We build equipment for makers of steel tunnel arches. They still mark and cut straight beams by hand before bending, so we want to offer them an automated steel profile processing line with plasma cutting.

1. **Stock:** I-beams 140 to 250 mm high and H-beams up to 300 mm wide, up to 12 m long and 2,000 kg.
2. **Cuts:** ends, copes and holes in web and flanges, without turning the bar over. Part length within 2 mm.
3. **Flow:** eight bars wait beside the line and come in one at a time, unattended. Each crosses to the line in under 35 s and is then fed at 25 m/min or more.
4. **Output:** parts from 3 m up leave to the side. Offcuts up to 0.5 m and dross are carried out to a container. Our truck lifts it with forks 150 x 50 mm, 1.6 m long, at 900 mm centres.
5. **Space:** 33 x 13 m of workshop floor, 4 m high, with M16 anchors. Total mass up to 13 t.
6. **Supply:** 400 V three-phase, 60 kW, and air at 6 bar.
7. **Fume:** at least 5,000 m³/h drawn off and filtered. Filters must change from outside without tools.
8. **Safety:** nobody can reach the arc while it burns. A stop is within reach along the whole line, with two-channel circuits.
9. **Operators:** three people sit at the controls, facing the line.
10. **Volume and cost:** 12 lines a year, at a works cost of US$170,000 each or less.
11. **Our works:** we are steel fabricators with a small machine shop. Nothing longer than 4.5 m fits our milling machine, and there is no money for patterns or dies.

**Design reasoning**

## What a two-tonne bar asks for

The bar weighs 2,000 × 9.81 = 19.6 kN. Three cases follow from it.

- **Sliding it sideways** on plastic at a friction of 0.3 takes 5.9 kN.
- **Feeding it on rollers** takes 1.0 kN at 5% drag. Accelerating bar and carriage at 0.5 m/s² adds 1.1 kN.
- **Resting unevenly:** a crooked bar may lie on two rollers only, with 9.8 kN on each.

The torch exerts no force, so the clamps only have to locate the bar.

## Choosing how the bar moves and how it is cut

| Choice | Taken | Alternative | Why it loses |
|---|---|---|---|
| Cutting | Bought six-axis robot, 1.8 m reach | Gantry with a bar turner | The bar may not be turned, and a special gantry costs design time on 12 lines |
| Feeding | Carriage that grips the bar's tail, on a rack | Driven infeed rollers | They slip on mill scale, and length must hold within 2 mm |
| Crossing | Chain dogs in four arms, one gearmotor a side | A geared servo on each arm | Eight drives instead of two, against the cost aim |
| Feed beam | Four 4 m lengths | One 16 m beam | It doesn't fit the milling machine |

Five roller tables stand on each side of a closed cell, at 2.4 m pitch. The bar stands with its web upright, its rear edge against guide rollers.

## Getting behind a 12 m bar

Bars come in past the operators' platform, so the head lies at x = 2.65 m and the tail at 14.65 m. The jaws grip 1.88 m ahead of the carriage's middle. On 16 m of beam they travel from x = -0.29 m, past the middle of the cell, to 15.29 m. Three beams would stop them at 11.29 m, short of the tail.

The price is overhang: the tail lies 3.8 m beyond the last arm and 2 m beyond the last roller.

Each beam is 150 x 200 x 6 tube. Rails and rack sit on welded pads that are milled afterwards, so welding distortion is cut away. The pads have gaps between them, so that they don't bow the beam as they cool.

## Bringing bars in one at a time

The strips stand at 582 mm and the roller tops at 574.5 mm, so a bar slides in above the rollers. Steel ramps then let it down at 1 in 10. Each dog has a sprung pawl that tips under a waiting bar on the way back and rises behind it. The pawl is about 60 mm long above the strips, so gaps of 130 mm between bars leave it room to rise. The 3.9 m of deck has room for nine 300 mm beams.

One line shaft drives all four dogs. A 12 m bar's middle lies 5.0 m, or 2.09 arm pitches, from the motor's arm, so at full load the shaft twists 410 N m × 2.09 × 2.07 m / (80 GPa × 191,000 mm⁴) = 6.7°. The last dog lags by 8 mm, and the guide rollers square the bar.

## Force needed and force available

- **Transfer:** needs 5.9 kN. 410 N m on a 69 mm sprocket radius gives 5.9 kN, with 10 kN at peak. There is no margin at rated torque if scale raises the friction.
- **Feed:** needs 2.1 kN. A 2 kW servo gives 6.4 N m × 20 × 0.95 / 36 mm = 3.4 kN, rated at 3.3 kN.
- **Jaws:** 80 bar on the rod side of a 40/20 cylinder pulls 7.5 kN. The jaw's lever makes 7.5 × (106² + 36²) / 36 / 112 = 23 kN on an I25's web. At a friction of 0.2 on two faces that holds 9 kN.
- **Outfeed rollers:** need 2 kN. 125 N m / 44.5 mm gives 2.8 kN.
- **Side clamps:** dragging the whole bar over steel takes 0.2 × 19.6 = 3.9 kN. Each of the two is rated at 5 kN.
- **Hold-downs:** 3.2 kN each. Their rollers come down to 710 mm, and an I14's top lies at 714.5 mm, so only 4.5 mm is spare.
- **Scrap belt:** 300 kg on the 19° slope takes 1.0 kN plus drag. 200 N m / 81 mm gives 2.5 kN.
- **Robot:** rated for 20 kg. Torch, laser and leads leave 12 kg of that.

With 9.8 kN on one roller, the 89 x 6 tube sees 9.8 kN × 1,062 / 4 / 30,400 mm³ = 86 MPa. The bar runs along the rear guides, so under a 300 mm beam the rear 25 mm journal carries 9.8 × 876 / 1,062 = 8.1 kN and sees 8.1 kN × 18 / 1,534 mm³ = 95 MPa. A 25 mm bearing insert is usually rated at about 7.8 kN static, so this case slightly overloads it.

## Pieces for twelve lines a year

No piece needs a pattern or a die of its own; the filter covers need only a turned former.

| Pieces | Material | Process, and what it asks of the shape |
|---|---|---|
| Table, cell and machine frames | S235 box tube | Sawn, jig drilled, welded. Closed tubes get vents and thin walls get rivet nuts |
| Transfer arms | S235 channel, 140 high | Sawn and drilled; 5.3 m long, with no milled faces |
| Feed beams, carriage plates | S355 | Sawn or laser cut, welded, then milled where rails and blocks sit |
| Feet, lugs, hopper, collector casing | S235 plate | Laser cut, flat |
| Cell panels, console | DC01, 2 to 2.5 mm | Laser cut and bent; flanges stiffen them |
| Rollers | S235 tube, S355 ends | Sawn and turned, welded |
| Solid shafts, spindles | C45 | Bright bar, ground, keyways milled |
| Clamp rollers | C45 | Turned, hardened, ground |
| Jaws; plates round them | 42CrMo4; 450 HB wear steel | Laser cut; jaws serrated and hardened |
| Wear strips | PA6 | Sawn; slots let them swell |
| Filter covers | DC01 | Spun |

Bought parts are the robot, torch, 200 A plasma source, gearmotors, bearing units, chains, rails, cylinders, fan, filters and switchgear. Plain two-bolt bearing units carry the table rollers and the driven shafts, so that these need no bored housings.

## Keeping fire, fume and people apart

Hoods on the clamp slides keep sparks off rails and piston rods. The hydraulic hoses run in fire sleeves.

The fan is rated at 6,000 m³/h, which gives 1.67 m³/s / 0.0605 m² = 28 m/s in the 280 mm duct. Six cartridges slide out behind covers with hand knobs.

Locked doors, rubber curtains and light curtains close the cell. The light curtains are blanked where table, bar and push arm pass. That leaves a weaker zone, to be proved at commissioning. Fixed sheets must close each port down to the outline of the largest bar and the push arm, and how far a person can still reach in has to be worked out.

## Cables and hoses

Console cables cross the walkway under a floor cover. A drag chain behind the feed beam reaches the carriage. The torch lead slides through four ring holders with slack for the cutting poses. The arc's return current leaves through two brushes under the bar, not through bearings.

## Building it and keeping it running

The scrap conveyor is set up first, and the machine frame is lowered over it and anchored. Rollers, clamps and robot go in next, then tables and arms. The dogs are lined up before the shaft couplings are tightened. The enclosure can't be lowered over the frame whole, as its 2.8 m above the 1.4 m portals takes 4.2 m in a 4 m high workshop; its walls must be set up one by one, then the roof and the doors. The feed posts are levelled on jack screws, then the beams are bolted and pinned. Collector, duct, hopper and console come last.

In service, one slotted idler takes up each transfer chain, and a dog lifts out once its end block is unbolted.

## Check against the brief

1. **Stock:** met for size. An I14 uses 590 of the side clamps' 600 mm stroke. The 2,000 kg is missed for a crooked bar that rests on two rollers only, as the rear bearing is then slightly over its static rating. Every roller under the bar needs 30 mm journals and bearing units, usually rated at about 11 kN static. Only the outer units behind the outfeed tables stay at 25 mm: larger ones would meet the sprockets, and the inner ones carry the bar.
2. **Cuts:** top flange and web are within reach. The lower flange and the 2 mm on length are to be tested on a trial bar.
3. **Flow:** met for feed, at 30 m/min. There is room for nine waiting bars, but waiting is missed for eight of 2,000 kg: the last arm takes about 43% of them, 67 kN over the 4.34 m between its legs, and would see about 290 MPa, above the yield of S235. Each infeed arm needs a fourth leg at mid-span: half the span leaves a quarter of the stress, about 73 MPa. The model below has none of the changes asked for in these notes, and it can't be released for building without them. Crossing takes 4,970 / 170 = 29 s; with the heaviest bar that is to be tested, as the drive has no margin. Each change of section needs the push arm reset by hand, on four bolts.
4. **Output:** met for parts and for the truck. Rollers 1.2 m apart carry parts from 2.4 m, but a 3 m part must stop within about 0.2 m of its place to lie on two transfer arms. Missed for offcuts of 300 mm high H-beams: one that lies on a 32 mm cleat stands 332 mm above the belt, and only 329 mm is free under the robot's pedestal. The pedestal's stools must grow from 200 to 230 mm, which frees 359 mm, with its column 30 mm shorter; the hood's outlet must rise too. Pieces between 0.5 and 2.4 m have no proper way out. The fork pockets are 170 x 86 mm inside, at 900 mm centres.
5. **Space and mass:** met at 30.0 x 11.7 x 3.5 m. Mass is estimated at 10 t and may reach 11.5 t; to be weighed.
6. **Supply:** voltage and air met. Power is estimated at 60 kW with no reserve; to be measured.
7. **Fume:** fan rating met; flow through loaded filters to be tested. Tool-free change is met.
8. **Safety:** five stop stations, the desk's button and a rope along the front of each table row are wired in two channels. Reach is missed behind the tables, where no rope runs, and along the decks' outer ends, where one station serves 7.2 m. Four more stop ropes must run there, on two-channel inputs of their own; 15 of the safety relay's 16 are taken, so it needs another input module. Guarding is to be validated, also at the platform, as waiting bars end only 25 mm from its edge. Platform and console must move 0.5 m toward the outfeed, with a fixed fence in the gap.
9. **Operators:** met, with three seats facing the line.
10. **Cost:** not costed. The shared transfer drives, bought robot and plain bearing units serve it.
11. **Works:** met. The longest milled piece is 4 m.

design.py (build123d, millimetres) builds the pieces and their assembly, and ends with product, the parts list, where each made piece names the folder of its shop programs. Part 1 of 7:

FILE: design.py
"""Robotic plasma cutting line for steel profiles: roller tables, cross transfers, feed carriage, cutting cell
scrap conveyor, fume extraction and console. Stock runs from +x to -x; the datum side is the rear, +y."""
import math
from contextlib import contextmanager

from build123d import *


# ---------------------------------------------------------------- sizes: common
CLEAR = {3: 3.4, 4: 4.5, 5: 5.5, 6: 6.6, 8: 9, 10: 11, 12: 13.5, 16: 17.5}  # clearance holes, ISO 273 medium
PITCH = {3: 0.5, 4: 0.7, 5: 0.8, 6: 1, 8: 1.25, 10: 1.5, 12: 1.75, 16: 2, 20: 2.5}
VENT = 6  # lets the air out of a tube that is welded shut
ANCHOR_HOLE = 20  # for the M16 anchors that are set in the works' floor
LEAD_IN = 1  # chamfer on shaft ends and bores
# blind rivet nuts, which give a thin wall a full thread: hole, length as set, thread at the far end
RIVET_NUT = {3: (5, 8, 4.5), 5: (7, 10, 5.5), 6: (9, 13, 6.5), 8: (11, 15, 8), 10: (13, 18, 10)}

# ---------------------------------------------------------------- sizes: roller tables
TABLES, TABLE_PITCH = 5, 2400  # on each side of the cell
INFEED_X, OUTFEED_X = 1460, -2890  # left ends of the two tables next to the cell
TABLE_L, TABLE_W, TABLE_TOP = 1920, 1300, 560
BEAM, BEAM_WALL = 100, 4
LEG, LEG_WALL = 80, 4
TIE_Z = 190
FOOT_L, FOOT_W, FOOT_T, FOOT_ANCHOR = 150, 100, 15, 72  # all anchored plates are this thick
BEAM_Y, BEAM_Z = (TABLE_W - BEAM) / 2, TABLE_TOP - BEAM / 2
INSIDE_Y = TABLE_W / 2 - BEAM  # the faces that carry the roller bearings
LEG_XS = (BEAM / 2, TABLE_L / 2, TABLE_L - BEAM / 2)
LEG_L = TABLE_TOP - BEAM - FOOT_T

ROLLER_D, ROLLER_WALL, ROLLER_Z, ROLLER_L = 89, 6, 530, 984
ROLLER_TOP = ROLLER_Z + ROLLER_D / 2
INFEED_ROLLERS = [270 + 260 * k for k in (0, 1, 2, 4, 5)]
OUTFEED_PITCH = 1200
OUTFEED_ROLLERS = [490, 490 + OUTFEED_PITCH]
JOURNAL, JOURNAL_PLAY = 25, 0.04  # a slip fit in the bearing inserts
STUB_SPIGOT, STUB_SPIGOT_L, STUB_RIM, STUB_CONE, STUB_NECK, STUB_NECK_END, STUB_L = 76.4, 10, 4, 8, 33, 21, 56  # the cone lifts the bar on
HUB_L, HUB_PIN, HUB_PIN_L, HUB_PIN_AT = 44, 10, 60, 22  # the driven end of an outfeed roller
SPINDLE_HOLE = 32
SPINDLE_Y0, SPINDLE_Y1, DRIVE_SPINDLE_Y1 = ROLLER_L / 2 - HUB_L + 2, 730, 910
# two-bolt flange units, ISO 3228: bore, length, width, bolt spacing, bolt, flange, housing height, inner ring's outside, its start and end
UNIT_25 = (25, 130, 68, 99, 10, 11, 27, 33.7, 1.7, 35.8)
UNIT_40 = (40, 175, 100, 144, 12, 13, 36, 51.8, 2, 51.2)
GRUB, GRUB_L = 6, 6
# roller chains, ISO 606: pitch, roller, width inside, width over all, plate height, tooth width
CHAIN_12B = (19.05, 12.07, 11.68, 22.7, 16.1, 11.1)
CHAIN_16B = (25.4, 15.88, 17.02, 36, 21, 16.2)
ROLLER_TEETH, ROLLER_CHAIN_YS, ROLLER_HUB = 14, (692, 720), 56  # 140 pitches fit the rollers' centres within 0.2
RIDER_D, RIDER_L, RIDER_XS = 68, 78, (60, 1090)  # inside each chain loop, under its upper run
KEY_8, KEY_12 = (8, 7, 40, 4), (12, 8, 50, 5)  # DIN 6885: width, height, length, depth in the shaft
GEAR_KEY_8, GEAR_KEY_12 = (8, 7, 90, 4), (12, 8, 100, 5)  # in the gearmotors' hollow shafts
ROLLER_GEAR_Y = 830
GUARD_YS, GUARD_ZS, GUARD_T, GUARD_SCREW_Y, GUARD_SCREWS = (612, 645, 740), (446, 590), 2, 626, (-800, 0, 800)  # round the outfeed's chains
GUARD_PLAY, GUARD_LAP = 2, 36  # between a guard and its fixed parts; the height of its floor's upright leg

DATUM_Y = 495  # the bar's rear edge runs along this line
GUIDE_XS = (410, 940, 1470)
GUIDE_D, GUIDE_L, GUIDE_POST, GUIDE_THREAD, GUIDE_THREAD_L, GUIDE_PLAY = 44, 127, 25, 12, 21, 0.05
GUIDE_BORE, GUIDE_END_PLAY, BUSH, BUSH_FLANGE, BUSH_FLANGE_T = 26, 0.5, (28, 20), 35, 1.5  # the bushes' outside and length in the seat
GUIDE_Y = DATUM_Y + GUIDE_D / 2
GUIDE_PLATE_W, GUIDE_PLATE_L, GUIDE_PLATE_T = 60, 130, 10

# ---------------------------------------------------------------- sizes: cross transfers
ARMS = 4
INFEED_ARM_X, OUTFEED_ARM_X = 3640, -3200  # the arms next to the cell
MOTOR_ARM_XS = {"outfeed": OUTFEED_ARM_X - (ARMS - 1) * TABLE_PITCH, "infeed": INFEED_ARM_X}
ARM_Y0, ARM_Y1, ARM_TOP = -4660, 645, 562
CHANNEL_H, CHANNEL_W, CHANNEL_WALL, ARM_GAP = 140, 40, 6, 54
ARM_W, ARM_UNDER = ARM_GAP + 2 * CHANNEL_W, ARM_TOP - CHANNEL_H
ARM_LEG, ARM_LEG_WALL, ARM_LEG_YS = 120, 5, (-4590, -250, 380)
ARM_FOOT, ARM_FOOT_L, ARM_ANCHORS = 190, 220, 170
END_PLATE_T, STOP_RISE = 6, 80
# The bar slides on the strips, above the rollers' ends, and the ramps let it down onto the rollers at 1 in 10
STRIP_W, STRIP_T, STRIP_L, STRIP_GAP, STRIP_SLOT, STRIPS = 50, 20, 1000, 10, 34, 4  # polyamide, which swells in its gaps and along its screws' slots
RAMP_T, RAMP_YS, RAMP_LEAD_IN, RAMP_TIP = 20, (-620, -480, -300), (20, 2), 2  # its start, the end of its crest, its tip
STRIP_X = (STRIP_SLOT + STRIP_W) / 2
STRIP_SCREW_X, STRIP_HOLES, STRIP_TRAVEL = 50, (-420, 0, 420), 8  # the middle hole is round and the others are slots
STRIP_SHOULDER, STRIP_HEAD, STRIP_THREAD_L = (8, 10), (13, 5.5), 11  # shoulder screws, ISO 7379, which seat on the channel and leave the strip 0.2 free
STRIP_BORE, STRIP_RECESS = STRIP_SHOULDER[0] + 0.5, (STRIP_HEAD[0] + 1, STRIP_T - STRIP_SHOULDER[1] + 0.2)  # the recess's width and depth
STRIP_MIDS = [RAMP_YS[0] - (k + 0.5) * (STRIP_L + STRIP_GAP) for k in range(STRIPS)]
SHAFT_Y, SHAFT_Z, SHAFT_D = -920, 290, 40
DRIVE_TEETH, IDLER_TEETH, IDLER_Z, IDLER_END, SNUB_Y = 17, 12, 484, 75, 150
TAKE_UP, TAKE_UP_Y = 90, 170  # the front snub's slot takes up 2.6 pitches; it stands here on a new chain of 428 pitches
JACK_BLOCK, JACK_T, JACK_L = 40, 20, 110
IDLER_R = CHAIN_16B[0] / 2 / math.sin(math.pi / IDLER_TEETH)
SNUB_Z = IDLER_Z - 2 * IDLER_R
# y, z, teeth of each wheel, clockwise from the drive; the snubs (negative) lie outside the loop
TRANSFER_WHEELS = [(SHAFT_Y, SHAFT_Z, DRIVE_TEETH), (SHAFT_Y - TAKE_UP_Y, SNUB_Z, -IDLER_TEETH), (ARM_Y0 + IDLER_END, IDLER_Z, IDLER_TEETH),
                   (ARM_Y1 - IDLER_END, IDLER_Z, IDLER_TEETH), (SHAFT_Y + SNUB_Y, SNUB_Z, -IDLER_TEETH)]
CHAIN_TOP = IDLER_Z + IDLER_R + CHAIN_16B[4] / 2
CHAIN_GUIDE_T, CHAIN_GUIDE_END = 8, 170
RETURN_W, RETURN_T, RETURN_Y0, RETURN_Y1 = 70, 5, -4500, -1300
SLEEVE_D, SLEEVE_BORE, SLEEVE_PLAY = 26, 16.5, 0.06
HOUSING_T, HOUSING_TOP, HOUSING_BOTTOM, HOUSING_Z, HOUSING_BORE = 12, 680, 420, 190, 56
SHAFT_HALF, MOTOR_SHAFT_END, TRANSFER_GEAR_X, LINE_SHAFT_WALL = 160, -260, -180, 6
COUPLING_D, COUPLING_L, COUPLING_GAP, COUPLING_SLIT, COUPLING_SCREWS = 80, 120, 4, 2, (56, 28)  # its screws across and along
COUPLING_X = SHAFT_HALF + COUPLING_GAP / 2
LINE_SHAFT_L = TABLE_PITCH - 2 * (SHAFT_HALF + COUPLING_GAP)
DOG_L, DOG_W, DOG_T, DOG_NOSE, DOG_WINDOW = 135, 49, 8, 20, (-22, 8)  # 2.5 of play all round in the welded slot
PAWL_T, PAWL_PLAY, PAWL_TILT, PAWL_PIN, PAWL_PIN_PLAY, CHEEK_T, CHEEK_L = 15, 0.5, 18, 10, 0.2, 6, 40  # tilted so far, the pawl lies under the bar
PAWL_L, PAWL_Z, PAWL_BOSS, PAWL_HEEL, PAWL_CHIN = 85, 20, 10, 27, 10  # from its pivot; the pivot above the chain
PAWL_SPRING, PAWL_SPRING_FREE, PAWL_SPRING_COILS, PAWL_SPRING_Y, SPRING_SEAT, SPRING_SEAT_L = (10, 1, 24), 29, 7, 30, 11, 3  # outside, wire, fitted length
DOG_TRAVEL, DOG_STOP_L, DOG_STOP_T = 4970, 40, 16
KEEPER_W, KEEPER_T, KEEPER_GAP, LINK_T, LINK_Y = (ARM_GAP - STRIP_SLOT) / 2, 8, 5, 6, -25
END_BLOCK_L, END_BLOCK_H = 20, 30  # with this block unbolted, a dog runs back clear of its keepers and lifts out
DOG_PARK = END_BLOCK_L + DOG_L - DOG_NOSE
INFEED_DOG_Y, OUTFEED_DOG_Y = ARM_Y0 + DOG_PARK, ARM_Y1 - DOG_PARK  # where the pawls' faces are parked
DOG_SWITCH_YS = {feed: [y + way * (LINK_Y + travel) for travel in (0, DOG_TRAVEL)] for feed, y, way in (("infeed", INFEED_DOG_Y, 1), ("outfeed", OUTFEED_DOG_Y, -1))}
DOG_SWITCH_Z, DOG_SWITCH_SET = CHAIN_TOP - CHAIN_16B[4] / 2, 0.5  # home and end switches, which look at a dog's link from just inside the web
END_BLOCK_YS, END_BLOCK_Z = (ARM_Y0 + END_BLOCK_L / 2, ARM_Y1 - END_BLOCK_L / 2), ARM_TOP - END_BLOCK_H / 2
# hollow-shaft gearmotors: case length, width along the shaft, axis to mounting face, motor diameter, motor length
GEARMOTOR = (200, 130, 122, 174, 380)
GEAR_HOLES, HUB_WALL, HUB_COLLAR = (120, 90), 10, 15
TORQUE_ARM, TORQUE_T, TORQUE_LUG_W, TORQUE_BUFFER, TORQUE_HOLE, HANGER_T = 230, 15, 100, (40, 20), 18, 10  # each gearmotor rides on its shaft

# ---------------------------------------------------------------- sizes: feed beam and carriage
MODULE, PINION_TEETH, RACK_TEETH, RACK, BACKLASH = 3, 24, 212, 30, 0.2
TOOTH_PITCH = math.pi * MODULE
RACK_L = RACK_TEETH * TOOTH_PITCH
FEED_X0, FEED_L, FEED_SECTIONS = 1380, 4000, 4  # the last runs on past the tables, and takes the gripper behind a 12 m bar
FEED_X1, RACKS = FEED_X0 + FEED_SECTIONS * FEED_L, 2 * FEED_SECTIONS
FEED_FACE, FEED_W, FEED_H, FEED_WALL, FEED_Z = 930, 150, 200, 6, 750
FEED_Y, FEED_TOP, FEED_UNDER = FEED_FACE + FEED_W / 2, FEED_Z + FEED_H / 2, FEED_Z - FEED_H / 2
# Rails and rack sit on pads, and each beam on two soles; all are welded on and then milled true to each other
PAD_BAR, PAD_T, PAD_SHOULDER, RAIL_PAD_W, RACK_PAD_W, SOLE = 15, 10, 8, 50, 40, (370, 110)
PAD_PITCH, PAD_L = 800, 780  # with gaps between them, the pads don't bow the beam as their welds cool
RAIL_FACE, RACK_Z, POST_TOP = FEED_FACE - PAD_T, FEED_TOP + PAD_T, FEED_UNDER - PAD_T
RACK_Y, RACK_SCREW_Y, RACK_SINK = FEED_FACE + 102, 11, 13  # the rack's back; its screws from there, and how deep their heads lie
PINION_Y = RACK_Y + RACK - MODULE + MODULE * PINION_TEETH / 2
# profile rails: rail width, rail height, waist, screw, counterbore depth, height over the block, block width, block length, its holes' pitch
RAIL_35, RAIL_25 = (34, 29, 25, 8, 12, 55, 70, 112, 50), (23, 22, 17, 6, 9, 40, 48, 84, 35)
FEED_RAIL_Z = 58  # above and below the beam's middle
FEED_SCREW_PITCH = 400  # every fifth screw of rails and rack is drawn
FEED_RAIL_LS = {"Short feed rail": 1200, "Feed rail": FEED_L, "Long feed rail": 2800}  # no two joints of rails or beams lie together
FEED_POST, FEED_POST_WALL, POST_BOLTS, POST_FOOT, POST_ANCHORS = 150, 6, (220, 80), (320, 380), (240, 300)
FEED_POST_XS = [FEED_X0 + POST_BOLTS[0], FEED_X0 + FEED_L, FEED_X0 + 2 * FEED_L, FEED_X1 - FEED_L - POST_BOLTS[0],
                FEED_X1 - FEED_L + POST_BOLTS[0], FEED_X1 - POST_BOLTS[0]]  # the last beam stands on two posts of its own
POST_PIN, POST_PIN_L, POST_JACKS = 10, 24, (240, 200)  # the posts are levelled on four screws and grouted; then the beams are pinned
GUSSET_W, GUSSET_H, GUSSET_T = 100, 300, 10
BUFFER_D, BUFFER_H, BUFFER_Y, BUFFER_PLATE_T, BUFFER_PLATE_TOP = 50, 30, FEED_FACE + 50, 12, 950
SWITCH_D, SWITCH_L, SWITCH_GAP, SWITCH_HOLE = 12, 60, 2, 12.5  # proximity switches that sense at 6
LIMIT_X, LIMIT_T = 85, 6  # the deck runs under a limit switch 55 before it meets the buffer
TRAY_L, TRAY_W, TRAY_H, TRAY_T, TRAY_Z, TRAY_HOLES = FEED_L / 2 - 8, 110, 60, 2, 660, (-800, 0, 800)
CARRIAGE_X = FEED_X0 + 1218 * TOOTH_PITCH
CARRIAGE_L, CARRIAGE_T, CARRIAGE_BLOCKS, DECK_Z, DECK_REAR, SADDLE_UNDER = 360, 20, 240, 900, 1190, 640
SADDLE_Y, SADDLE_PLATE, SADDLE_T = RAIL_FACE - RAIL_35[5], 25, 22  # the face on the blocks, which is milled after welding
SADDLE_FRONT, DECK_SCREWS = SADDLE_Y - SADDLE_T, [64 * (k - 2.5) for k in range(6)]
OUTRIGGER_X, OUTRIGGER_T, OUTRIGGER_UNDER, OUTRIGGER_WEB_T = 78, 15, 735, 15
FEED_RANGE = (FEED_X0 + BUFFER_H + CARRIAGE_L / 2 - CARRIAGE_X, FEED_X1 - BUFFER_H - CARRIAGE_L / 2 - CARRIAGE_X)
REDUCER, REDUCER_H, REDUCER_PILOT, REDUCER_BOLTS, SERVO, SERVO_H = 140, 110, 80, 116, 130, 220
PUSH_ARM, PUSH_ARM_T, PUSH_ARM_Y, PUSH_ARM_Z = 80, 5, 431, 700
# The arm is set across the line to the web of the section, from a 300 wide H to an I14, and clamped by its tongue; it stands here for an I25
ARM_RANGE, TONGUE_W, TONGUE_T, TONGUE_END, TONGUE_BOLTS = (-91, 17), 140, 20, 780, (80, 140, 0, 680)  # the bolts' pattern and its middle
OUTRIGGER_Y = PUSH_ARM_Y + PUSH_ARM / 2 + ARM_RANGE[1] + 2
# the gripper's sizes count from the jaw's pivot along the arm, and from the arm's middle across it
PIVOT_X, PIVOT_Y, PUSH_ARM_X0, PUSH_ARM_X1 = CARRIAGE_X - 1770, -36, 15, 2090
GRIP_PLATE_T, JAW_COVER_T, GRIP_PLATE_X, GRIP_PLATE_Y = 20, 15, (-80, 180), (-60, 44)  # the jaws lie between two plates
JAW_T, JAW_PLAY, JAW_NOSE, JAW_PAD, JAW_BOSS, JAW_PIVOT = 25, 0.4, -150, (-124, -100), 44, 20
JAW_LEAD_IN, JAW_TAIL_W, TOOTH_STEP, TOOTH_DEPTH = 14, 36, 4, 1.8  # both jaws are serrated
WEB_Y, WEB_T, JAW_GAP, WEB_STROKE = 6, 8, 4, 14  # the fixed jaw is on the datum's side; the jaws meet an I25's web 14 before the piston's end
JAW_SCREWS = [(-62, 27), (2, 27), (150, -44)]  # two through the fixed jaw, one through a spacer
DRIVE_PIN, DRIVE_PIN_X, GRIP_STROKE = 16, 120, 50  # the stroke swings the jaw 10.5 degrees, away from the guide rollers
PIN_PLAY, PIN_GRIP = 0.4, 0.02
PUSH_BAR_W, PUSH_BAR_T, BAR_GUIDE_X, BAR_GUIDE_T = 30, 40, (140, 180), 10  # the bar stands on edge, as the cylinder pulls above it
CROSSHEAD_X, CROSSHEAD_BASE, CROSSHEAD_EYE, CROSSHEAD_T = 1580, 60, 28, 10
CLEVIS, CLEVIS_L, CLEVIS_PIN = 24, 48, 12  # ISO 8140 M12
GRIP_CYLINDER_Z = PUSH_ARM_Z + PUSH_ARM + 35
# foot-mounted cylinders: bore, rod, stroke, outside, barrel length, axis height, rod thread or clevis pin, feet's holes across, their screws
GRIP_CYLINDER, CLAMP_CYLINDER = (40, 20, GRIP_STROKE, 56, 290, 35, CLEVIS_PIN, 0, 8), (40, 25, 600, 50, 720, 120, 16, 80, 10)
ROD_OUT, CYLINDER_FOOT = 15, 10  # the rod's shoulder ahead of the barrel when it is in; the feet's thickness

# ---------------------------------------------------------------- sizes: machine frame and clamps in the cell
SPAR, SPAR_WALL = 120, 6
BASE_X, BASE_FRONT, BASE_REAR = 1160, -1200, 1460
BASE_Z = FOOT_T + SPAR / 2
PORTAL_YS, PORTAL_Z = (-950, 900), 1340
BENCH_X, BENCH_W, BENCH_H, BENCH_WALL, BENCH_TOP, BENCH_LEG_Y = 600, 300, 150, 10, 400, 1340
BENCH_Y0 = BASE_FRONT - SPAR / 2
CELL_ROLLER_X, BRACKET_T, ENTRY_SENSOR, LASER_SCREWS = 535, 12, (570, 700, 660), 40
CLAMP_X, CLAMP_OPEN_Y, CLAMP_BLOCK_YS, CLAMP_PLATE, CLAMP_PLATE_W, CLAMP_PLATE_T, LUG_T = 675, -215, (-75, -195), (-235, 40), 110, 25, 15
CLAMP_RAIL_L, CLAMP_RAIL_Y, CLAMP_RAIL_HOLES = 860, -45, [160 * (k - 2.5) for k in range(6)]
CLAMP_PLATE_Z = BENCH_TOP + RAIL_35[5]
CLAMP_ROD_Y = CLAMP_OPEN_Y + CLAMP_PLATE[0] - LUG_T
CLAMP_ROLLER_D, CLAMP_ROLLER_L, CLAMP_ROLLER_BORE, CLAMP_ROLLER_Z = 80, 170, 54, 568
BALL_BEARING = (35, 62, 14, 45)  # 6007: bore, outside, width, inner ring's outside
SEAT_GRIP, POST_PLAY, POST_SHORT, SPACER_D, SPACER_WALL = 0.03, 0.02, 0.5, 42, 3  # the outer rings are tight; the nut clamps the inner ones
DATUM_PAD, DATUM_PAD_T = (110, 220), 20
ROLLER_POST, POST_COLLAR, POST_COLLAR_L, POST_THREAD, POST_THREAD_L, RELIEF_D, RELIEF_L = 50, 42, 6, 20, 35, 16.4, 4.15
SPARK_HOOD_L, SPARK_HOOD_Y, SPARK_HOOD_ZS, SPARK_HOOD_T, SPARK_HOOD_SCREWS = 800, -445, (-51, 99), 2, (-70, -210)  # from a clamp's slide
CABLE_COVER_L, CABLE_COVER_W, CABLE_COVER_LIP = 2120, 110, 27
BRUSH_Y, BRUSH_W, BRUSH_WIRES, BRUSH_PRESS, BRUSH_FOOT_T, BRUSH_SCREWS, BRUSH_SET = 450, 70, 30, 4.5, 6, (44, 470), 16  # its screws' spacing and height
BRUSH_BRACKET_W, BRUSH_BRACKET_T, BRUSH_BRACKET_ZS = 100, 10, (300, 525)
HOLD_STROKE, HOLD_Y, HOLD_ROLLER_Z, HOLD_PLATE_Z, HOLD_PLATE_T = 300, 437, 1050, 1155, 20
HOLD_BODY, HOLD_SCREWS, HOLD_PLATE_SCREWS = (90, 200, 380), (170, 60), (50, 130)
HOLD_X = BASE_X - SPAR / 2 - HOLD_BODY[0] / 2
HOLD_LUG_Y, HOLD_LUG_T, HOLD_POST_L = 115, 20, 40
ROBOT_Y, ROBOT_Z, PEDESTAL, PEDESTAL_WALL, PEDESTAL_TOP, PEDESTAL_T = 1130, 865, 300, 10, 440, 25
STOOL_H = 200  # lifts the pedestal's spars 330 above the scrap belt

# ---------------------------------------------------------------- sizes: six-axis robot, bought complete
ROBOT_FOOT, ROBOT_FOOT_T, ROBOT_BOLTS = 400, 30, 330
J1_Z, J2_X, J2_Z, UPPER_ARM, ELBOW_RISE, FOREARM, WRIST, TORCH_REACH = 310, 150, 520, 760, 200, 860, 100, 350
J2_FACE, J4_FACE, J5_FACE, JOINT_GAP = 120, 206, 48, 6  # where each reducer's output meets the next link
# drives: reducer diameter, reducer length, motor square, motor length
MAIN_DRIVE, ELBOW_DRIVE, ROLL_DRIVE, WRIST_DRIVE = (220, 74, 130, 170), (170, 60, 100, 150), (110, 40, 80, 120), (80, 30, 60, 60)
FOREARM_DRIVE = (145, 65, 80, 120)  # cycloidal; its own bearings take 880 N m of tilt, against 250 from the forearm and its rated load
HOLDER_FOOT, HOLDER_FOOT_T, HOLDER_SCREWS, HOLDER_H, HOLDER_BORE = (90, 36), 6, 66, 110, 56  # rings that carry the torch lead
ELBOW_PAD, FOREARM_PAD, ROOF_HOLDER_XS = (40, 0, ELBOW_RISE + 95), (480, 0, 58), (-900, -550)  # where they stand
TOOL_CIRCLE, TOOL_PILOT = 50, 31.5  # ISO 9409-1-50-4-M6
MOUNT_D, MOUNT_H, MOUNT_SCREWS = 90, 70, 50
TORCH_D, TORCH_TILT, TORCH_PLATE_T, TORCH_PLATE_W, TORCH_BEND_X, TORCH_SCREWS, LASER_X = 50, 35, 6, 100, 60, 70, -85
TORCH_LENGTH = TORCH_BEND_X * math.sin(math.radians(TORCH_TILT)) + (TORCH_REACH - MOUNT_H) * math.cos(math.radians(TORCH_TILT))  # tip to collar

# ---------------------------------------------------------------- sizes: the cell's enclosure
CELL_X, CELL_Y, WALL_TOP = 1280, 1570, 2740
POST, POST_WALL, CELL_FOOT, PANEL_BEND = 100, 4, 190, 2.5
PANEL_T, PANEL_DEPTH, PANEL_BOLT, PANEL_SET = 2, 40, 25, 5  # the bolts' line behind a panel's face; that face behind the posts'
KICK_Z0, KICK_Z1, SILL_TOP, LINTEL_Z, PORT_TOP, REAR_PORT_TOP = 50, 800, 260, 2350, 1180, 620
DOORWAY, PORT = 610, 750  # half widths of the front opening and of the bar's ports
PANEL_W, PIER_W = CELL_Y - POST - PORT, CELL_X - POST - DOORWAY
REAR_PORT = CELL_X - POST - PANEL_W
KICK_BOLTS, WALL_BOLTS, LINTEL_BOLTS, END_BOLTS = (150, 700), (950, 1770, 2590), (2450, 2590), (-200, 200)  # heights; places along a panel's ends
ROOF_BAR, ROOF_WALL, ROOF_T, ROOF_SHEETS = 60, 4, 2, 3
ROOF_Z = WALL_TOP + ROOF_BAR
ROOF_SHEET_W = 2 * CELL_Y / ROOF_SHEETS
TRIM_W, TRIM_L = 110, 780
INLET_W, INLET_DEPTH, INLET_ZS, INLET_SLOTS = 140, 40, (820, 1040, 2700), 9
CURTAIN_T, CURTAIN_UNDER, CURTAIN_STRIP, CURTAIN_ANGLE, CURTAIN_ANGLE_T, CURTAIN_SCREWS = 3, 595, 124, 40, 4, (-680, -230, 230, 680)
CURTAIN_L, CURTAIN_BAR, CURTAIN_SCREW_Z = 2 * PORT - 12, 30, -24
DOOR_Y, DOOR_W, DOOR_DEPTH, DOOR_Z0, DOOR_X, DOOR_TRAVEL, DOOR_BLOCKS = -1462, 612, 70, 240, 924, 616, 440  # open behind the piers
DOOR_RAIL_Y, DOOR_TOP = DOOR_Y + 36, WALL_TOP - RAIL_25[5]
DOOR_RAIL_X = (DOOR_X - DOOR_TRAVEL - (DOOR_BLOCKS + RAIL_25[7]) / 2, DOOR_X + (DOOR_BLOCKS + RAIL_25[7]) / 2)
DOOR_RAIL_HOLES, DOOR_STOP_T, DOOR_SWITCH = [220 * (k - 2) for k in range(5)], 12, (15, -24)
DOOR_TRACK_X, DOOR_TRACK_T, DOOR_TRACK_PLAY, DOOR_TRACK_LEGS = 1080, 3, 2, (-900, 0, 900)  # behind the sill
PANE, PANE_Z, PANE_T, PANE_LAP, HANDLE_Z, HANDLE_L, HANDLE_X = (340, 900), 1600, 4, 20, 1100, 160, 250
HANDLE_TUB, HANDLE_DEPTH, HANDLE_RIM, HANDLE_STUD = (36, 120), 22, 2, 12  # recessed, so that no hand is caught at the pier

# ---------------------------------------------------------------- sizes: fume extraction
DUCT_D, DUCT_T, DUCT_BEND, DUCT_X, DUCT_Y, DUCT_Z, DUCT_LOW = 280, 1.2, 280, 1560, 2750, 3350, 730
FLANGE_D, FLANGE_T, FLANGE_BOLTS = 370, 6, 234
CASE_X, CASE_Y, CASE_Z, CASE_T = (2280, 3760), (2250, 3400), (110, 2390), 3
CASE_MID = Vector(sum(CASE_X) / 2, sum(CASE_Y) / 2, sum(CASE_Z) / 2)
CASE_L, CASE_W = (b - a for a, b in (CASE_X, CASE_Y))
INLET_BOX = (CASE_X[0] - DUCT_X - DUCT_BEND - CASE_T, 500, 560)
CARTRIDGES = [(CASE_MID.Y + 380 * k, z) for z in (1975, 1612) for k in (-1, 0, 1)]
CARTRIDGE_D, COVER_D, COVER_H, COVER_T, COVER_BEND, COVER_HOLE, KNOB_D = 270, 320, 30, 2, 15, 13, 120
TUBE_SHEET_X, SHELF_Z, DIVIDER_T = 2898, 1400, 5
CARTRIDGE_BORE, TIE_ROD, FIN_L, FIN_T, FIN_PLAY, FIN_LEAD_IN, FIN_WINDOWS, FIN_RIM = 190, 12, 820, 4, 1, 120, 4, 16
FIN_ANGLES, AIR_HOLE, AIR_HOLE_R = (30, 150, 270), 78, 55  # the tube sheet is open between the fins
RIB, RIB_WALL, RIB_ZS = 40, 3, (835, 1375)  # inside the plates, against 3 kPa of suction
FAN_X, FAN_BOLTS, FAN_AXIS, OUTLET, OUTLET_AT = 2600, (300, 600), 380, (400, 440), (150, 490)
HEADER_X, HEADER_Z, HEADER_D, HEADER_L, HEADER_BOLT_YS = 2810, 2160, 140, 880, (-380, 380)
GRILLE, GRILLE_Z, HATCH, HATCH_X, HATCH_Z, LID_LAP, LID_T = (940, 800), 1840, (800, 600), 3310, 480, 44, 2
LID_FRAME_W, LID_FRAME_T, FOAM_W, FOAM_T, COVER_GAP = 20, 10, 20, 14, 10  # lids seat on their frames and covers on their cartridges; both squeeze the foam by 29%
GLAND, GLAND_BORE, GLAND_Y, GLAND_Z, SHELF_GLAND_X = 50, 36, CASE_Y[0] + 100, 250, CASE_X[0] + 90
GAUGE_AT, GAUGE_D, TIMER_AT, TIMER, LAMP_AT = (2420, 1280), 130, (2830, 930), (300, 100), (2870, 1280)

# ---------------------------------------------------------------- sizes: scrap conveyor and hopper
SCRAP_CHAIN, SCRAP_TEETH, KNEE_TEETH = CHAIN_16B, 20, 150  # the hinged belt's side chains
SCRAP_R = SCRAP_CHAIN[0] / 2 / math.sin(math.pi / SCRAP_TEETH)
TROUGH_X, TROUGH_T, TROUGH_HALF, PAN_T, SCRAP_CHAIN_X = 400, 5, 130, 3, 365
TAIL_Y, TAIL_Z, KNEE_Y, HEAD_Y, HEAD_Z = -550, 190, 3050, 5350, 1000
RISE = math.atan2(HEAD_Z - TAIL_Z, HEAD_Y - KNEE_Y)
TROUGH_YS = (TAIL_Y - 140, 2000, 4000)  # the tail's end, and the seams between the lengths
SKIRT_YS, SKIRT_Z = (4650, 5150), 420
SCRAP_LEG, SCRAP_LEG_WALL, SCRAP_LEG_TOPS = 60, 4, (230, 560)
SCRAP_LEG_YS = (-250, 1800, 3100, 5050)
HOOD_Y0, HOOD_ZS, HOOD_T, HOOD_TRIM = CELL_Y + 5, (1300, 2020), 2, 80
SCRAP_ROOM, TAIL_TAKE_UP, CHAIN_COVER_W = 330, 26, 70  # free height over the belt
SCRAP_GEARMOTOR, SCRAP_GEAR_X, SCRAP_SHAFT_X = (170, 120, 95, 130, 280), -525, 445
CHUTE_L, CHUTE_Y, CHUTE = 1100, 200, [(0, 0), (0, 60), (36, 160)]
CLEAT_H, CLEAT_T, CLEAT_PITCHES, WING_H, WING_T, WING_X = 32, 4, 20, 25, 3, 339  # on the belt, from its pitch line
SKIRT_LIP, SKIRT_LAP, SHOE_LEAD_IN = (-83, 32), (0.55, 0.85), 6  # from a chute's foot; along its slope; degrees at each end of a knee shoe
HOPPER_Z, HOPPER_FLOOR, HOPPER_T, RIM, RIM_WALL = 920, 100, 4, 40, 3
HOPPER_TOP, HOPPER_BOTTOM = (850, 5290, 6980), (700, 5370, 6270)  # half width, front and rear
NOTCH_XS, NOTCH_Z, SKID_X, SKID_W, SKID_WALL = (-630, 440), 780, 450, 180, 5
OFFCUT = (250, 500, 116)

# ---------------------------------------------------------------- sizes: console
STAND_X, STAND_Y, PLATFORM_L, PLATFORM_W, PLATFORM_BAR, PLATFORM_WALL, TREAD_T = 1360, -3580, 2530, 1500, 40, 3, 4
TREAD_Z = PLATFORM_BAR + TREAD_T
CONSOLE_L, CONSOLE_T, CONSOLE_REAR, CONSOLE_FRONT, CONSOLE_TOP, CONSOLE_LIP = 2400, 2.5, -2850, -3400, 1210, 45
SLOPE_TOP, SLOPE_FOOT, DESK_EDGE, DESK_UNDER = (-3140, CONSOLE_TOP), (-3300, 820), (-3560, 790), 745
CONSOLE_BOLT_XS = (-1100, -370, 370, 1100)
STATION_XS = (-820, 0, 820)  # screens and seats
SCREEN_LAP, SCREEN_SCREWS = 25, (13, 45)  # of a front over its cut-out; its screws from its edges
FRONTS = {"Touch screen": ((430, 290), -90, 55), "Key panel": ((190, 290), 270, 40)}  # at each seat: size, place beside the seat's middle, depth
BUTTON_HOLE, BUTTON_XS = 22.3, (300, 380, 480)
SEAT_Y, SEAT_Z, SEAT_POST, SEAT_POST_WALL, SEAT_PLATE, SEAT_PLATE_T, SEAT_BOLTS = -4110, 380, 70, 4, 150, 6, 110
SEAT_FOOT, SEAT_FOOT_T, SEAT_FOOT_BOLTS = (250, 220), 10, (200, 170)
BACKPLATE, BACKPLATE_Z, BACKPLATE_DEPTH = (2200, 560), 150, 30
# switchgear on the backplate: width, height, depth, and where its copies sit
SWITCHGEAR = {"Isolator": (110, 140, 110, [(-980, 400)]), "Breaker row": (330, 90, 75, [(-740, 400)]), "Contactor": (70, 120, 115, [(-520, 400), (-420, 400), (-60, 150)]),
              "Power supply": (85, 125, 130, [(-290, 400)]), "Safety relay": (135, 100, 115, [(-170, 400)]), "PLC": (330, 110, 80, [(80, 400)]),
              "Servo drive": (95, 200, 190, [(-900, 150)]), "Inverter": (110, 180, 155, [(-700, 150), (-540, 150), (-380, 150), (-220, 150)]),
              "Overload relay": (60, 90, 100, [(40, 150)]), "Earth terminals": (180, 60, 50, [(200, 150)]), "Fuse terminals": (120, 70, 60, [(420, 150)])}
ISOLATOR_SHAFT, ENTRY_FRAME, ENTRY_WINDOW = 12, (340, 20, 52, 215), (120, 198)  # the frame's width, depth, foot and top; its window's sill and top
BOARD, BOARD_T, BOARD_HOLES, BOARD_AT, BOARD_POST = (100, 80), 1.6, (90, 70), (450, 400), 10  # the valve driver
VALVES, SUPPLY_TERMINAL_X, VALVE_TERMINAL_Y = 4, 43, 33  # inputs along its upper edge, coils along its lower
DRIVER_XS = [14 * (k - (VALVES - 1) / 2) for k in range(VALVES)]
FLOOR_DUCT_X, FLOOR_DUCT_W, FLOOR_DUCT_H, FLOOR_DUCT_T = 380, 300, 42, 3
# where each structure is bonded to the earth terminals, and the way that its boss looks
EARTH_POINTS = {"machine frame": ((BASE_X + SPAR / 2, -600, BASE_Z), (1, 0, 0)), "enclosure": ((CELL_X - POST / 2, CELL_Y, 120), (0, 1, 0)),
                "feed beam": ((FEED_POST_XS[0] - FEED_POST / 2, FEED_Y, 120), (-1, 0, 0)), "collector": ((CASE_X[0], CASE_Y[0] + 220, 200), (-1, 0, 0)),
                "console back": ((STAND_X, CONSOLE_REAR, 400), (0, -1, 0))}
BOSS_D, BOSS_H, LUG_TONGUE, LUG_REACH = 30, 10, 2, 26
# bought units behind the cell: width, depth, height, place
PLASMA_SOURCE, COOLER = (600, 850, 950, (-1780, 2250)), (420, 520, 560, (-1780, 3050))
CONTROLLER, OIL_TANK = (620, 520, 900, (-900, 2050)), (560, 420, 420, (-900, 2800))

# ---------------------------------------------------------------- sizes: stops and guards
SWITCH_PLATE, SWITCH_PLATE_T = (76, 100), 8
STOP_BOX, STOP_BOX_H, STOP_BOX_FLOOR, STOP_BOX_SCREWS, STOP_ARM = 68, 53, 2.5, [(-20, -27), (20, 27)], 2  # the decks' stations are on their third arms
# where each stop station sits, and the way that it looks
STOP_STATIONS = {"cell": ((BASE_X, PORTAL_YS[0] - SPAR / 2, 1100), (0, -1, 0)), "scrap": ((-TROUGH_X - TROUGH_T, SKIRT_YS[0] + 100, 700), (-1, 0, 0)),
                 "feed": ((FEED_X1 + BUFFER_PLATE_T, FEED_Y, FEED_Z), (1, 0, 0)),
                 **{f"{feed} deck": ((x + STOP_ARM * TABLE_PITCH - ARM_LEG / 2, ARM_LEG_YS[0], 340), (-1, 0, 0)) for feed, x in MOTOR_ARM_XS.items()}}
LEG_FACE, ROPE_Y, ROPE_Z, ROPE_SWITCH, ROPE_EARS, ROPE_EYE = -BEAM_Y - LEG / 2, -675, 310, (110, 50, 54), (72, 4), 95  # a stop rope along each row of tables
# the legs that carry its switch and its far end
ROPE_XS = {"infeed": (INFEED_X + LEG_XS[0], INFEED_X + (TABLES - 1) * TABLE_PITCH + LEG_XS[2]),
           "outfeed": (OUTFEED_X + LEG_XS[1], OUTFEED_X - (TABLES - 1) * TABLE_PITCH + LEG_XS[0])}
LIGHT, LIGHT_TAB, LIGHT_SCREWS = (30, 40, 1000), 3, (60, 1090)  # across each bar port; it blanks the table, the bar and the push arm
LOCK, LOCK_Y, LOCK_Z, LOCK_SCREWS, LOCK_PLATE_T = (100, 48, 46), -1362, 2750, 70, 10  # a magnet holds each door shut
ARMATURE_T, ARMATURE_FOOT, ARMATURE_FOOT_T, ARMATURE_SCREWS = 12, 70, 8, 40
LOCK_X = DOOR_X - DOOR_TRAVEL - (ARMATURE_T + LOCK[0]) / 2

# ================================================================ features that the pieces are built with
CUT = Mode.SUBTRACT
LOW = (Align.CENTER, Align.CENTER, Align.MIN)
UP, DOWN, LEFT, RIGHT, FRONT, REAR = (Vector(v) for v in ((0, 0, 1), (0, 0, -1), (-1, 0, 0), (1, 0, 0), (0, -1, 0), (0, 1, 0)))
ACROSS = {"X": Plane.YZ, "Y": Plane.ZX, "Z": Plane.XY}  # a section's first size lies along the next axis


def hollow(w, h, wall):
    """Section of a cold-formed box tube, EN 10219."""
    with BuildSketch() as section:
        RectangleRounded(w, h, 2 * wall)
        RectangleRounded(w - 2 * wall, h - 2 * wall, wall, mode=CUT)
    return section.sketch


def ring(d, bore=0):
    with BuildSketch() as section:
        Circle(d / 2)
        if bore:
            Circle(bore / 2, mode=CUT)
    return section.sketch


def rectangle(w, h, r=0):
    with BuildSketch() as section:
        RectangleRounded(w, h, r) if r else Rectangle(w, h)
    return section.sketch


def slotted(d, travel):
    with BuildSketch() as section:
        SlotCenterToCenter(travel, d) if travel else Circle(d / 2)
    return section.sketch


def outline(points, r=0):
    with BuildSketch() as section:
        with BuildLine():
            FilletPolyline(*points, radius=r, close=True) if r else Polyline(*points, close=True)
        make_face()
    return section.sketch


def run(section, axis, start, end, at=(0, 0), mode=Mode.ADD):
    """Extrudes a section along an axis, from start to end."""
    plane = ACROSS[axis]
    extrude(plane.offset(start) * Pos(*at) * section, end - start, dir=plane.z_dir, mode=mode)


def block(x, y, z, mode=Mode.ADD):
    """A box between two values on each axis; a single size is centred."""
    spans = [sorted(s) if isinstance(s, tuple) else (-s / 2, s / 2) for s in (x, y, z)]
    with Locations(tuple((a + b) / 2 for a, b in spans)):
        Box(*(b - a for a, b in spans), mode=mode)


def facing(point, way):
    """A place at the point whose z looks along way."""
    way = Vector(way)
    return Plane(point, (0, 1, 0) if abs(way.X) > 0.9 else RIGHT - way * way.X, way).location


def drill(d, way, depth, points):
    """Holes that enter at the points and go along way."""
    with Locations(*(facing(p, way) for p in points)):
        Cylinder(d / 2, depth, align=LOW, mode=CUT)


def grid(dx, dy, x=0, y=0):
    return [(x + i * dx / 2, y + j * dy / 2) for i in (-1, 1) for j in (-1, 1)]


def turned(profile, mode=Mode.ADD):
    """Revolves (diameter, z) points about z."""
    revolve(Plane.XZ * outline([(d / 2, z) for d, z in profile]), Axis.Z, mode=mode)


def keyway(key, shaft, z):
    """A keyway in a shaft along z, open toward +x."""
    with BuildSketch(Plane.YZ.offset(shaft / 2 - key[3])) as slot:
        with Locations((0, z)):
            SlotOverall(key[2], key[0], rotation=90)
    extrude(slot.sketch, key[1], mode=CUT)


def folded(points, t, r):
    """Section of a sheet that is bent along the points of one face; the metal lies to their left, r is the inside radius."""
    points = [Vector(p) for p in points]
    ways = [(b - a).normalized() for a, b in zip(points, points[1:])]
    lefts = [UP.cross(w) for w in ways]
    other = [p + (a + b) * (t / (1 + a.dot(b))) for p, a, b in zip(points, lefts[:1] + lefts, lefts + lefts[-1:])]
    with BuildSketch() as section:
        add(outline(points + other[::-1]))
        for k in range(1, len(points) - 1):
            inner, outer = (other[k], points[k]) if ways[k - 1].cross(ways[k]).Z > 0 else (points[k], other[k])
            for corner, radius in ((inner, r), (outer, r + t)):
                fillet(section.vertices().sort_by_distance(corner)[0], radius)
    return section.sketch


def tangents(wheels):
    """Where a loop leaves each wheel (x, y, r) and meets the next, going clockwise; r is negative for a wheel outside it."""
    runs = []
    for (x0, y0, r0), (x1, y1, r1) in zip(wheels, wheels[1:] + wheels[:1]):
        turn = math.atan2(y1 - y0, x1 - x0) + math.acos((r0 - r1) / math.hypot(x1 - x0, y1 - y0))
        out = Vector(math.cos(turn), math.sin(turn))
        runs.append((Vector(x0, y0) + out * r0, Vector(x1, y1) + out * r1))
    return runs


def band(wheels, height):
    """A closed band whose middle line lies on the wheels."""
    with BuildSketch() as section:
        for grow, mode in ((height / 2, Mode.ADD), (-height / 2, CUT)):
            runs = tangents([(x, y, r + grow) for x, y, r in wheels])
            with BuildLine():
                for (a, b), (c, _) in zip(runs, runs[1:] + runs[:1]):
                    Line(a, b)
                    TangentArc(b, c, tangent=b - a)
            make_face(mode=mode)
    return section.sketch


def pitch_circles(chain, wheels):
    return [(x, y, chain[0] / 2 / math.sin(math.pi / teeth)) for x, y, teeth in wheels]


def chain_pins(chain, wheels):
    """The pins of a chain round wheels (x, y, teeth), and the angle of a tooth gap on each; one pin lies amid the first wrap."""
    circles = pitch_circles(chain, wheels)
    runs = tangents(circles)
    bearing = lambda p, c: math.degrees(math.atan2(p.Y - c[1], p.X - c[0]))
    starts = [bearing(runs[k - 1][1], c) for k, c in enumerate(circles)]
    wraps = [(math.copysign(1, c[2]) * (starts[k] - bearing(runs[k][0], c))) % 360 * abs(wheels[k][2]) / 360 for k, c in enumerate(circles)]
    straight = sum((b - a).length for a, b in runs)
    pitch = straight / (2 * round((straight / chain[0] + sum(wraps)) / 2) - sum(wraps))
    pins, gaps, ahead = [], [], wraps[0] / 2 % 1
    for (x, y, r), (_, _, teeth), start, wrap, (a, b) in zip(circles, wheels, starts, wraps, runs):
        gaps.append(start - ahead * 360 / teeth)
        while ahead < wrap:
            pins.append(Vector(x, y) + Vector(abs(r), 0).rotate(Axis.Z, start - ahead * 360 / teeth))
            ahead += 1
        ahead -= wrap
        while ahead < (b - a).length / pitch - 1e-6:
            pins.append(a + (b - a).normalized() * ahead * pitch)
            ahead += 1
        ahead -= (b - a).length / pitch
    return pins, gaps


def chain_loop(chain, wheels):
    """A roller chain in the xy plane; each side's link plates are drawn as one band, and between the wheels every tenth roller"""
    pitch, roller, inside, width, height, _ = chain
    circles = pitch_circles(chain, wheels)
    on_wheel = lambda pin: any((pin - Vector(x, y)).length < abs(r) + pitch for x, y, r in circles)
    with BuildPart() as loop:
        plates = band(circles, height)
        run(plates, "Z", inside / 2, width / 2)
        run(plates, "Z", -width / 2, -inside / 2)
        with Locations(*(pin for k, pin in enumerate(chain_pins(chain, wheels)[0]) if k % 10 == 0 or on_wheel(pin))):
            Cylinder(roller / 2, inside)
    return loop.part


def toothed(chain, teeth):
    """A sprocket's outline, ISO 606, with a tooth gap on +x."""
    r, seat = chain[0] / 2 / math.sin(math.pi / teeth), chain[1] / 2 + 0.2
    with BuildSketch() as wheel:
        Circle(r + 0.7 * seat)
        with PolarLocations(r, teeth):
            Circle(seat, mode=CUT)
            Polygon((-0.5 * seat, -0.866 * seat), (seat, -1.73 * seat), (seat, 1.73 * seat), (-0.5 * seat, 0.866 * seat), align=None, mode=CUT)
    return wheel.sketch


def keyed_bore(key, d):
    with BuildSketch() as bore:
        Circle(d / 2)
        Rectangle(d / 2 + key[1] - key[3] + 0.3, key[0] + 2 * KEY_GRIP, align=(Align.MIN, Align.CENTER))
    return bore.sketch


# ================================================================ standard parts
CAP_HEAD = {3: (5.5, 2.5), 4: (7, 3), 5: (8.5, 4), 6: (10, 5), 8: (13, 6), 10: (16, 8), 12: (18, 10), 16: (24, 14)}  # head, key
HEXAGON = {6: (10, 4, 5.2), 8: (13, 5.3, 6.8), 10: (16, 6.4, 8.4), 12: (18, 7.5, 10.8), 16: (24, 10, 14.8), 20: (30, 12.5, 18)}  # flats, head, nut


def hexagon(flats):
    with BuildSketch() as section:
        RegularPolygon(flats / 2, 6, major_radius=False)
    return section.sketch


def make_cap_screw(d, length):
    head, key = CAP_HEAD[d]
    with BuildPart() as screw:
        turned([(0, -length), (0.85 * d, -length), (d, 0.075 * d - length), (d, 0), (head, 0), (head, d), (0, d)])
        run(hexagon(key), "Z", 0.45 * d, d, mode=CUT)
    return screw.part


def make_set_screw(d, length):
    with BuildPart() as screw:
        run(ring(d), "Z", -length, 0)
        run(hexagon(d / 2), "Z", -0.45 * d, 0, mode=CUT)
    return screw.part


def make_hex_bolt(d, length):
    with BuildPart() as bolt:
        run(ring(d), "Z", -length, 0)
        run(hexagon(HEXAGON[d][0]), "Z", 0, HEXAGON[d][1])
    return bolt.part


def make_nut(d):
    with BuildPart() as nut:
        run(hexagon(HEXAGON[d][0]), "Z", 0, HEXAGON[d][2])
        Hole(d / 2)
    return nut.part


def make_lock_nut(d):
    flats, _, height = HEXAGON[d]
    with BuildPart() as nut:
        run(hexagon(flats), "Z", 0, height)
        turned([(0, height), (0.94 * flats, height), (0.8 * flats, height + 0.3 * d), (0, height + 0.3 * d)])  # holds the nylon ring
        Hole(d / 2)
    return nut.part


def make_switch_nut():
    with BuildPart() as nut:
        run(hexagon(HEXAGON[SWITCH_D][0]), "Z", 0, SWITCH_D / 2)
        Hole(SWITCH_D / 2)
    return nut.part


def make_rivet_nut(d):
    """Its face is z = 0; the flush head and the fold behind the wall aren't drawn"""
    hole, length, threaded = RIVET_NUT[d]
    with BuildPart() as nut:
        run(ring(hole, d), "Z", -length, 0)
        run(ring(d + 1), "Z", threaded - length, 0, mode=CUT)
    return nut.part


def nut_holes(wall, *rows):
    """Holes for rows of rivet nuts, each (thread, the way in, points)."""
    for d, way, points in rows:
        drill(RIVET_NUT[d][0], way, wall, points)


KEY_GRIP = 0.02  # a key is tight in its shaft, DIN 6885 P9


def parallel_key(key):
    with BuildPart() as part:
        with BuildSketch(Plane.YZ):
            SlotOverall(key[2], key[0] + KEY_GRIP, rotation=90)
        extrude(amount=key[1])
    return part.part


def make_roller_key():
    return parallel_key(KEY_8)


def make_shaft_key():
    return parallel_key(KEY_12)


def make_gear_key():
    return parallel_key(GEAR_KEY_8)


def make_transfer_gear_key():
    return parallel_key(GEAR_KEY_12)


LARGE_WASHER, PLAIN_WASHER, HEAVY_WASHER = (37, 13, 3), (30, 17, 3), (44, 21, 8)  # ISO 7093 M12, ISO 7089 M16, DIN 7349 M20: outside, bore, thickness
RIDER_WASHER = (30, 10.5, 2.5)  # ISO 7093 M10


def washer(size):
    with BuildPart() as part:
        run(ring(*size[:2]), "Z", 0, size[2])
    return part.part


def make_rider_washer():
    return washer(RIDER_WASHER)


def make_large_washer():
    return washer(LARGE_WASHER)


def make_plain_washer():
    return washer(PLAIN_WASHER)


def make_heavy_washer():
    return washer(HEAVY_WASHER)


def spring_pin(d, length):
    with BuildPart() as pin:
        turned(tip(d, 0, -1) + tip(d, length) + [(d - 4, length), (d - 4, 0)])
        block((0, d), 1.2, (0, length), CUT)
    return pin.part


def blind_tapped(d, way, depth, points):
    """Threads so deep, with the tap drill three pitches deeper."""
    drill(d, way, depth, points)
    drill(round(d - PITCH[d] - 0.01, 1), way, depth + 3 * PITCH[d], points)


def make_earth_boss():
    with BuildPart() as boss:
        run(ring(BOSS_D, 6), "Z", 0, BOSS_H)
    return boss.part


def make_earth_lug():
    with BuildPart() as lug:
        run(ring(12), "Z", 0, LUG_TONGUE)
        block((0, LUG_REACH / 2), 8, (0, LUG_TONGUE))
        run(ring(8, 5.5), "X", LUG_REACH / 2 - 2, LUG_REACH, (0, 4))
        drill(6.4, UP, LUG_TONGUE, [(0, 0, 0)])
    return lug.part

def flange_housing(unit):
    _, length, width, spacing, bolt, flange, height, inner, _, _ = unit
    ear = (length - spacing) / 2
    with BuildPart() as housing:
        with BuildSketch():
            Circle(width / 2)
            with Locations((-spacing / 2, 0), (spacing / 2, 0)):
                Circle(ear)
            make_hull()
        extrude(amount=flange)
        with Locations((0, 0, flange)):
            Cone(width / 2 - 2, 0.45 * width, height - flange, align=LOW)
        drill(inner + 0.1, UP, height, [(0, 0, 0)])
        drill(bolt + 2, UP, flange, [(-spacing / 2, 0, 0), (spacing / 2, 0, 0)])
    return housing.part


def flange_insert(unit):
    """The inner ring, which a grub screw locks on the shaft."""
    with BuildPart() as insert:
        run(ring(unit[7], unit[0]), "Z", unit[8], unit[9])
        drill(GRUB, REAR, unit[7] / 2, [grub_spot(unit, unit[7])])
    return insert.part


def grub_spot(unit, d):
    return 0, -d / 2, (unit[6] + unit[9]) / 2


def make_roller_bearing_housing():
    return flange_housing(UNIT_25)


def make_roller_bearing_insert():
    return flange_insert(UNIT_25)


def make_shaft_bearing_housing():
    return flange_housing(UNIT_40)


def make_shaft_bearing_insert():
    return flange_insert(UNIT_40)


def gearmotor_case(sizes, bore):
    """Hollow shaft along z, mounting face toward +y, the motor with its brake and encoder toward +x."""
    length, width, face, motor, motor_l = sizes
    with BuildPart() as case:
        run(rectangle(length, face + 0.45 * length, 18), "Z", -width / 2, width / 2, (0, face / 2 - 0.225 * length))
        run(ring(0.7 * motor), "X", length / 2, length / 2 + 30)
        run(ring(motor - 20), "X", length / 2 + 30, length / 2 + motor_l)
        with BuildSketch(Plane.YZ.offset(length / 2 + 40)):  # cooling fins
            with PolarLocations(motor / 2 - 6, 20):
                Rectangle(12, 4)
        extrude(amount=0.5 * motor_l)
        run(ring(motor), "X", length / 2 + 0.65 * motor_l, length / 2 + motor_l)  # cowl over fan, brake and encoder
        block((length / 2 + 60, length / 2 + 150), (-motor / 2 - 35, 0), 90)  # terminal box
        drill(bore + 2 * HUB_WALL + 0.1, UP, width, [(0, 0, -width / 2)])
        drill(10, FRONT, 22, [(x, face, z) for x, z in grid(*GEAR_HOLES)])
    return case.part


def hub_screw(sizes, d):
    return 0, -d / 2, -(sizes[1] + HUB_COLLAR) / 2


def gearmotor_hub(sizes, key, bore):
    with BuildPart() as shaft:
        run(ring(bore + 2 * HUB_WALL), "Z", -sizes[1] / 2 - HUB_COLLAR, sizes[1] / 2 + HUB_COLLAR)
        run(keyed_bore(key, bore), "Z", -sizes[1], sizes[1], mode=CUT)
        drill(8, REAR, bore / 2, [hub_screw(sizes, bore + 2 * HUB_WALL)])  # set screw
    return shaft.part


def make_torque_arm():
    """Screwed on a gearmotor's face, about the origin; its tip is tapped for the bolt through the buffers"""
    (x, y), end = (size / 2 + 20 for size in GEAR_HOLES), TORQUE_BUFFER[0] / 2 + 5
    with BuildPart() as arm:
        run(outline([(-x, -y), (x, -y), (TORQUE_ARM + end, -end), (TORQUE_ARM + end, end), (x, y), (-x, y)], 10), "Z", 0, TORQUE_T)
        drill(CLEAR[10], UP, TORQUE_T, [(u, v, 0) for u, v in grid(*GEAR_HOLES)])
        drill(12, UP, TORQUE_T, [(TORQUE_ARM, 0, 0)])
    return arm.part


def torque_lug(reach):
    """About its hole, which leaves the bolt 3 of play all round; it is welded on so far along y"""
    half, end = TORQUE_LUG_W / 2, TORQUE_BUFFER[0] / 2 + 8
    with BuildPart() as lug:
        run(outline([(-end, -end), (end, -end), (half, reach), (-half, reach)]), "Z", 0, TORQUE_T)
        Hole(TORQUE_HOLE / 2)
    return lug.part


def make_torque_buffer():
    return washer((TORQUE_BUFFER[0], 12.5, TORQUE_BUFFER[1]))


# ================================================================ roller tables
def mitre(length, axis="X"):
    """Cuts both ends of a frame beam at 45 degrees; its short side is +y."""
    for end in (-1, 1):
        with Locations(Pos(end * (length - BEAM) / 2, 0) * Rot(0, 0, end * 45) * Pos(end * BEAM, 0)):
            Box(2 * BEAM, 3 * BEAM, 2 * BEAM, mode=CUT)


def bearing_nuts(rollers, way):
    """The rivet nuts of a long beam's bearings; way: 1 for a front beam, -1 for a rear one."""
    return UNIT_25[4], FRONT, [(way * (x - TABLE_L / 2) + s * UNIT_25[3] / 2, BEAM / 2, ROLLER_Z - BEAM_Z) for x in rollers for s in (-1, 1)]


BEAM_NUTS = {"Infeed front beam": [bearing_nuts(INFEED_ROLLERS, 1)], "Infeed rear beam": [bearing_nuts(INFEED_ROLLERS, -1)],
             "Outfeed front beam": [bearing_nuts(OUTFEED_ROLLERS, 1)],
             "Outfeed rear beam": [bearing_nuts(OUTFEED_ROLLERS, -1), (6, DOWN, [(x, BEAM_Y - GUARD_SCREW_Y, BEAM / 2) for x in GUARD_SCREWS]),
                                   (10, REAR, [(x, -BEAM / 2, z) for x, _, z in bearing_nuts(OUTFEED_ROLLERS, -1)[2]]
                                    + [(TABLE_L / 2 - x, -BEAM / 2, ROLLER_Z - BEAM_Z) for x in RIDER_XS])]}


def table_beam(name, spindles=()):
    """A long beam about its middle, the face for the bearings toward +y."""
    with BuildPart() as beam:
        run(hollow(BEAM, BEAM, BEAM_WALL), "X", -TABLE_L / 2, TABLE_L / 2)
        mitre(TABLE_L)
        nut_holes(BEAM_WALL, *BEAM_NUTS[name])
        if spindles:
            drill(SPINDLE_HOLE, FRONT, BEAM, [(TABLE_L / 2 - x, BEAM / 2, ROLLER_Z - BEAM_Z) for x in spindles])
    return beam.part


def make_infeed_front_beam():
    return table_beam("Infeed front beam")


def make_infeed_rear_beam():
    return table_beam("Infeed rear beam")


def make_outfeed_front_beam():
    return table_beam("Outfeed front beam")


def make_outfeed_rear_beam():
    return table_beam("Outfeed rear beam", OUTFEED_ROLLERS)


def make_table_end_beam():
    with BuildPart() as beam:
        run(hollow(BEAM, BEAM, BEAM_WALL), "X", -TABLE_W / 2, TABLE_W / 2)
        mitre(TABLE_W)
    return beam.part


def vented_tube(w, h, wall, length):
    """A square-cut tube along z from 0, with a vent in its -y face."""
    with BuildPart() as tube:
        run(hollow(w, h, wall), "Z", 0, length)
        drill(VENT, REAR, wall, [(0, -h / 2, length / 2)])
    return tube.part


def make_table_cross_beam():
    return vented_tube(BEAM, BEAM, BEAM_WALL, 2 * INSIDE_Y)


def make_table_leg():
    return vented_tube(LEG, LEG, LEG_WALL, LEG_L)


def make_table_side_tie():
    return vented_tube(LEG, LEG, LEG_WALL, LEG_XS[1] - LEG_XS[0] - LEG)


def make_table_cross_tie():
    return vented_tube(LEG, LEG, LEG_WALL, 2 * BEAM_Y - LEG)


def make_table_foot():
    with BuildPart() as foot:
        run(rectangle(FOOT_L, FOOT_W, 10), "Z", 0, FOOT_T, ((FOOT_L - FOOT_W) / 2, 0))
        drill(ANCHOR_HOLE, UP, FOOT_T, [(FOOT_ANCHOR, 0, 0)])
    return foot.part


def make_roller_tube():
    with BuildPart() as tube:
        run(ring(ROLLER_D, ROLLER_D - 2 * ROLLER_WALL), "Z", -ROLLER_L / 2, ROLLER_L / 2)
        drill(VENT, LEFT, ROLLER_WALL + 1, [(ROLLER_D / 2, 0, 60 - ROLLER_L / 2)])
    return tube.part


def make_driven_roller_tube():
    with BuildPart() as tube:
        run(ring(ROLLER_D, ROLLER_D - 2 * ROLLER_WALL), "Z", -ROLLER_L / 2, ROLLER_L / 2)
        drill(HUB_PIN + 2, FRONT, ROLLER_D, [(0, ROLLER_D / 2, ROLLER_L / 2 - HUB_PIN_AT)])  # the cross pin goes in here
    return tube.part


def roller_end(spigot):
    """The outside of a roller's end as (diameter, z), from the spigot to the neck; z = 0 at the tube's end."""
    cone = ROLLER_D - 2 * STUB_CONE
    return [(STUB_SPIGOT - 2 * LEAD_IN, -spigot), (STUB_SPIGOT, LEAD_IN - spigot), (STUB_SPIGOT, 0), (ROLLER_D, 0), (ROLLER_D, STUB_RIM),
            (cone, STUB_RIM + STUB_CONE), (STUB_NECK, STUB_RIM + STUB_CONE), (STUB_NECK, STUB_NECK_END)]
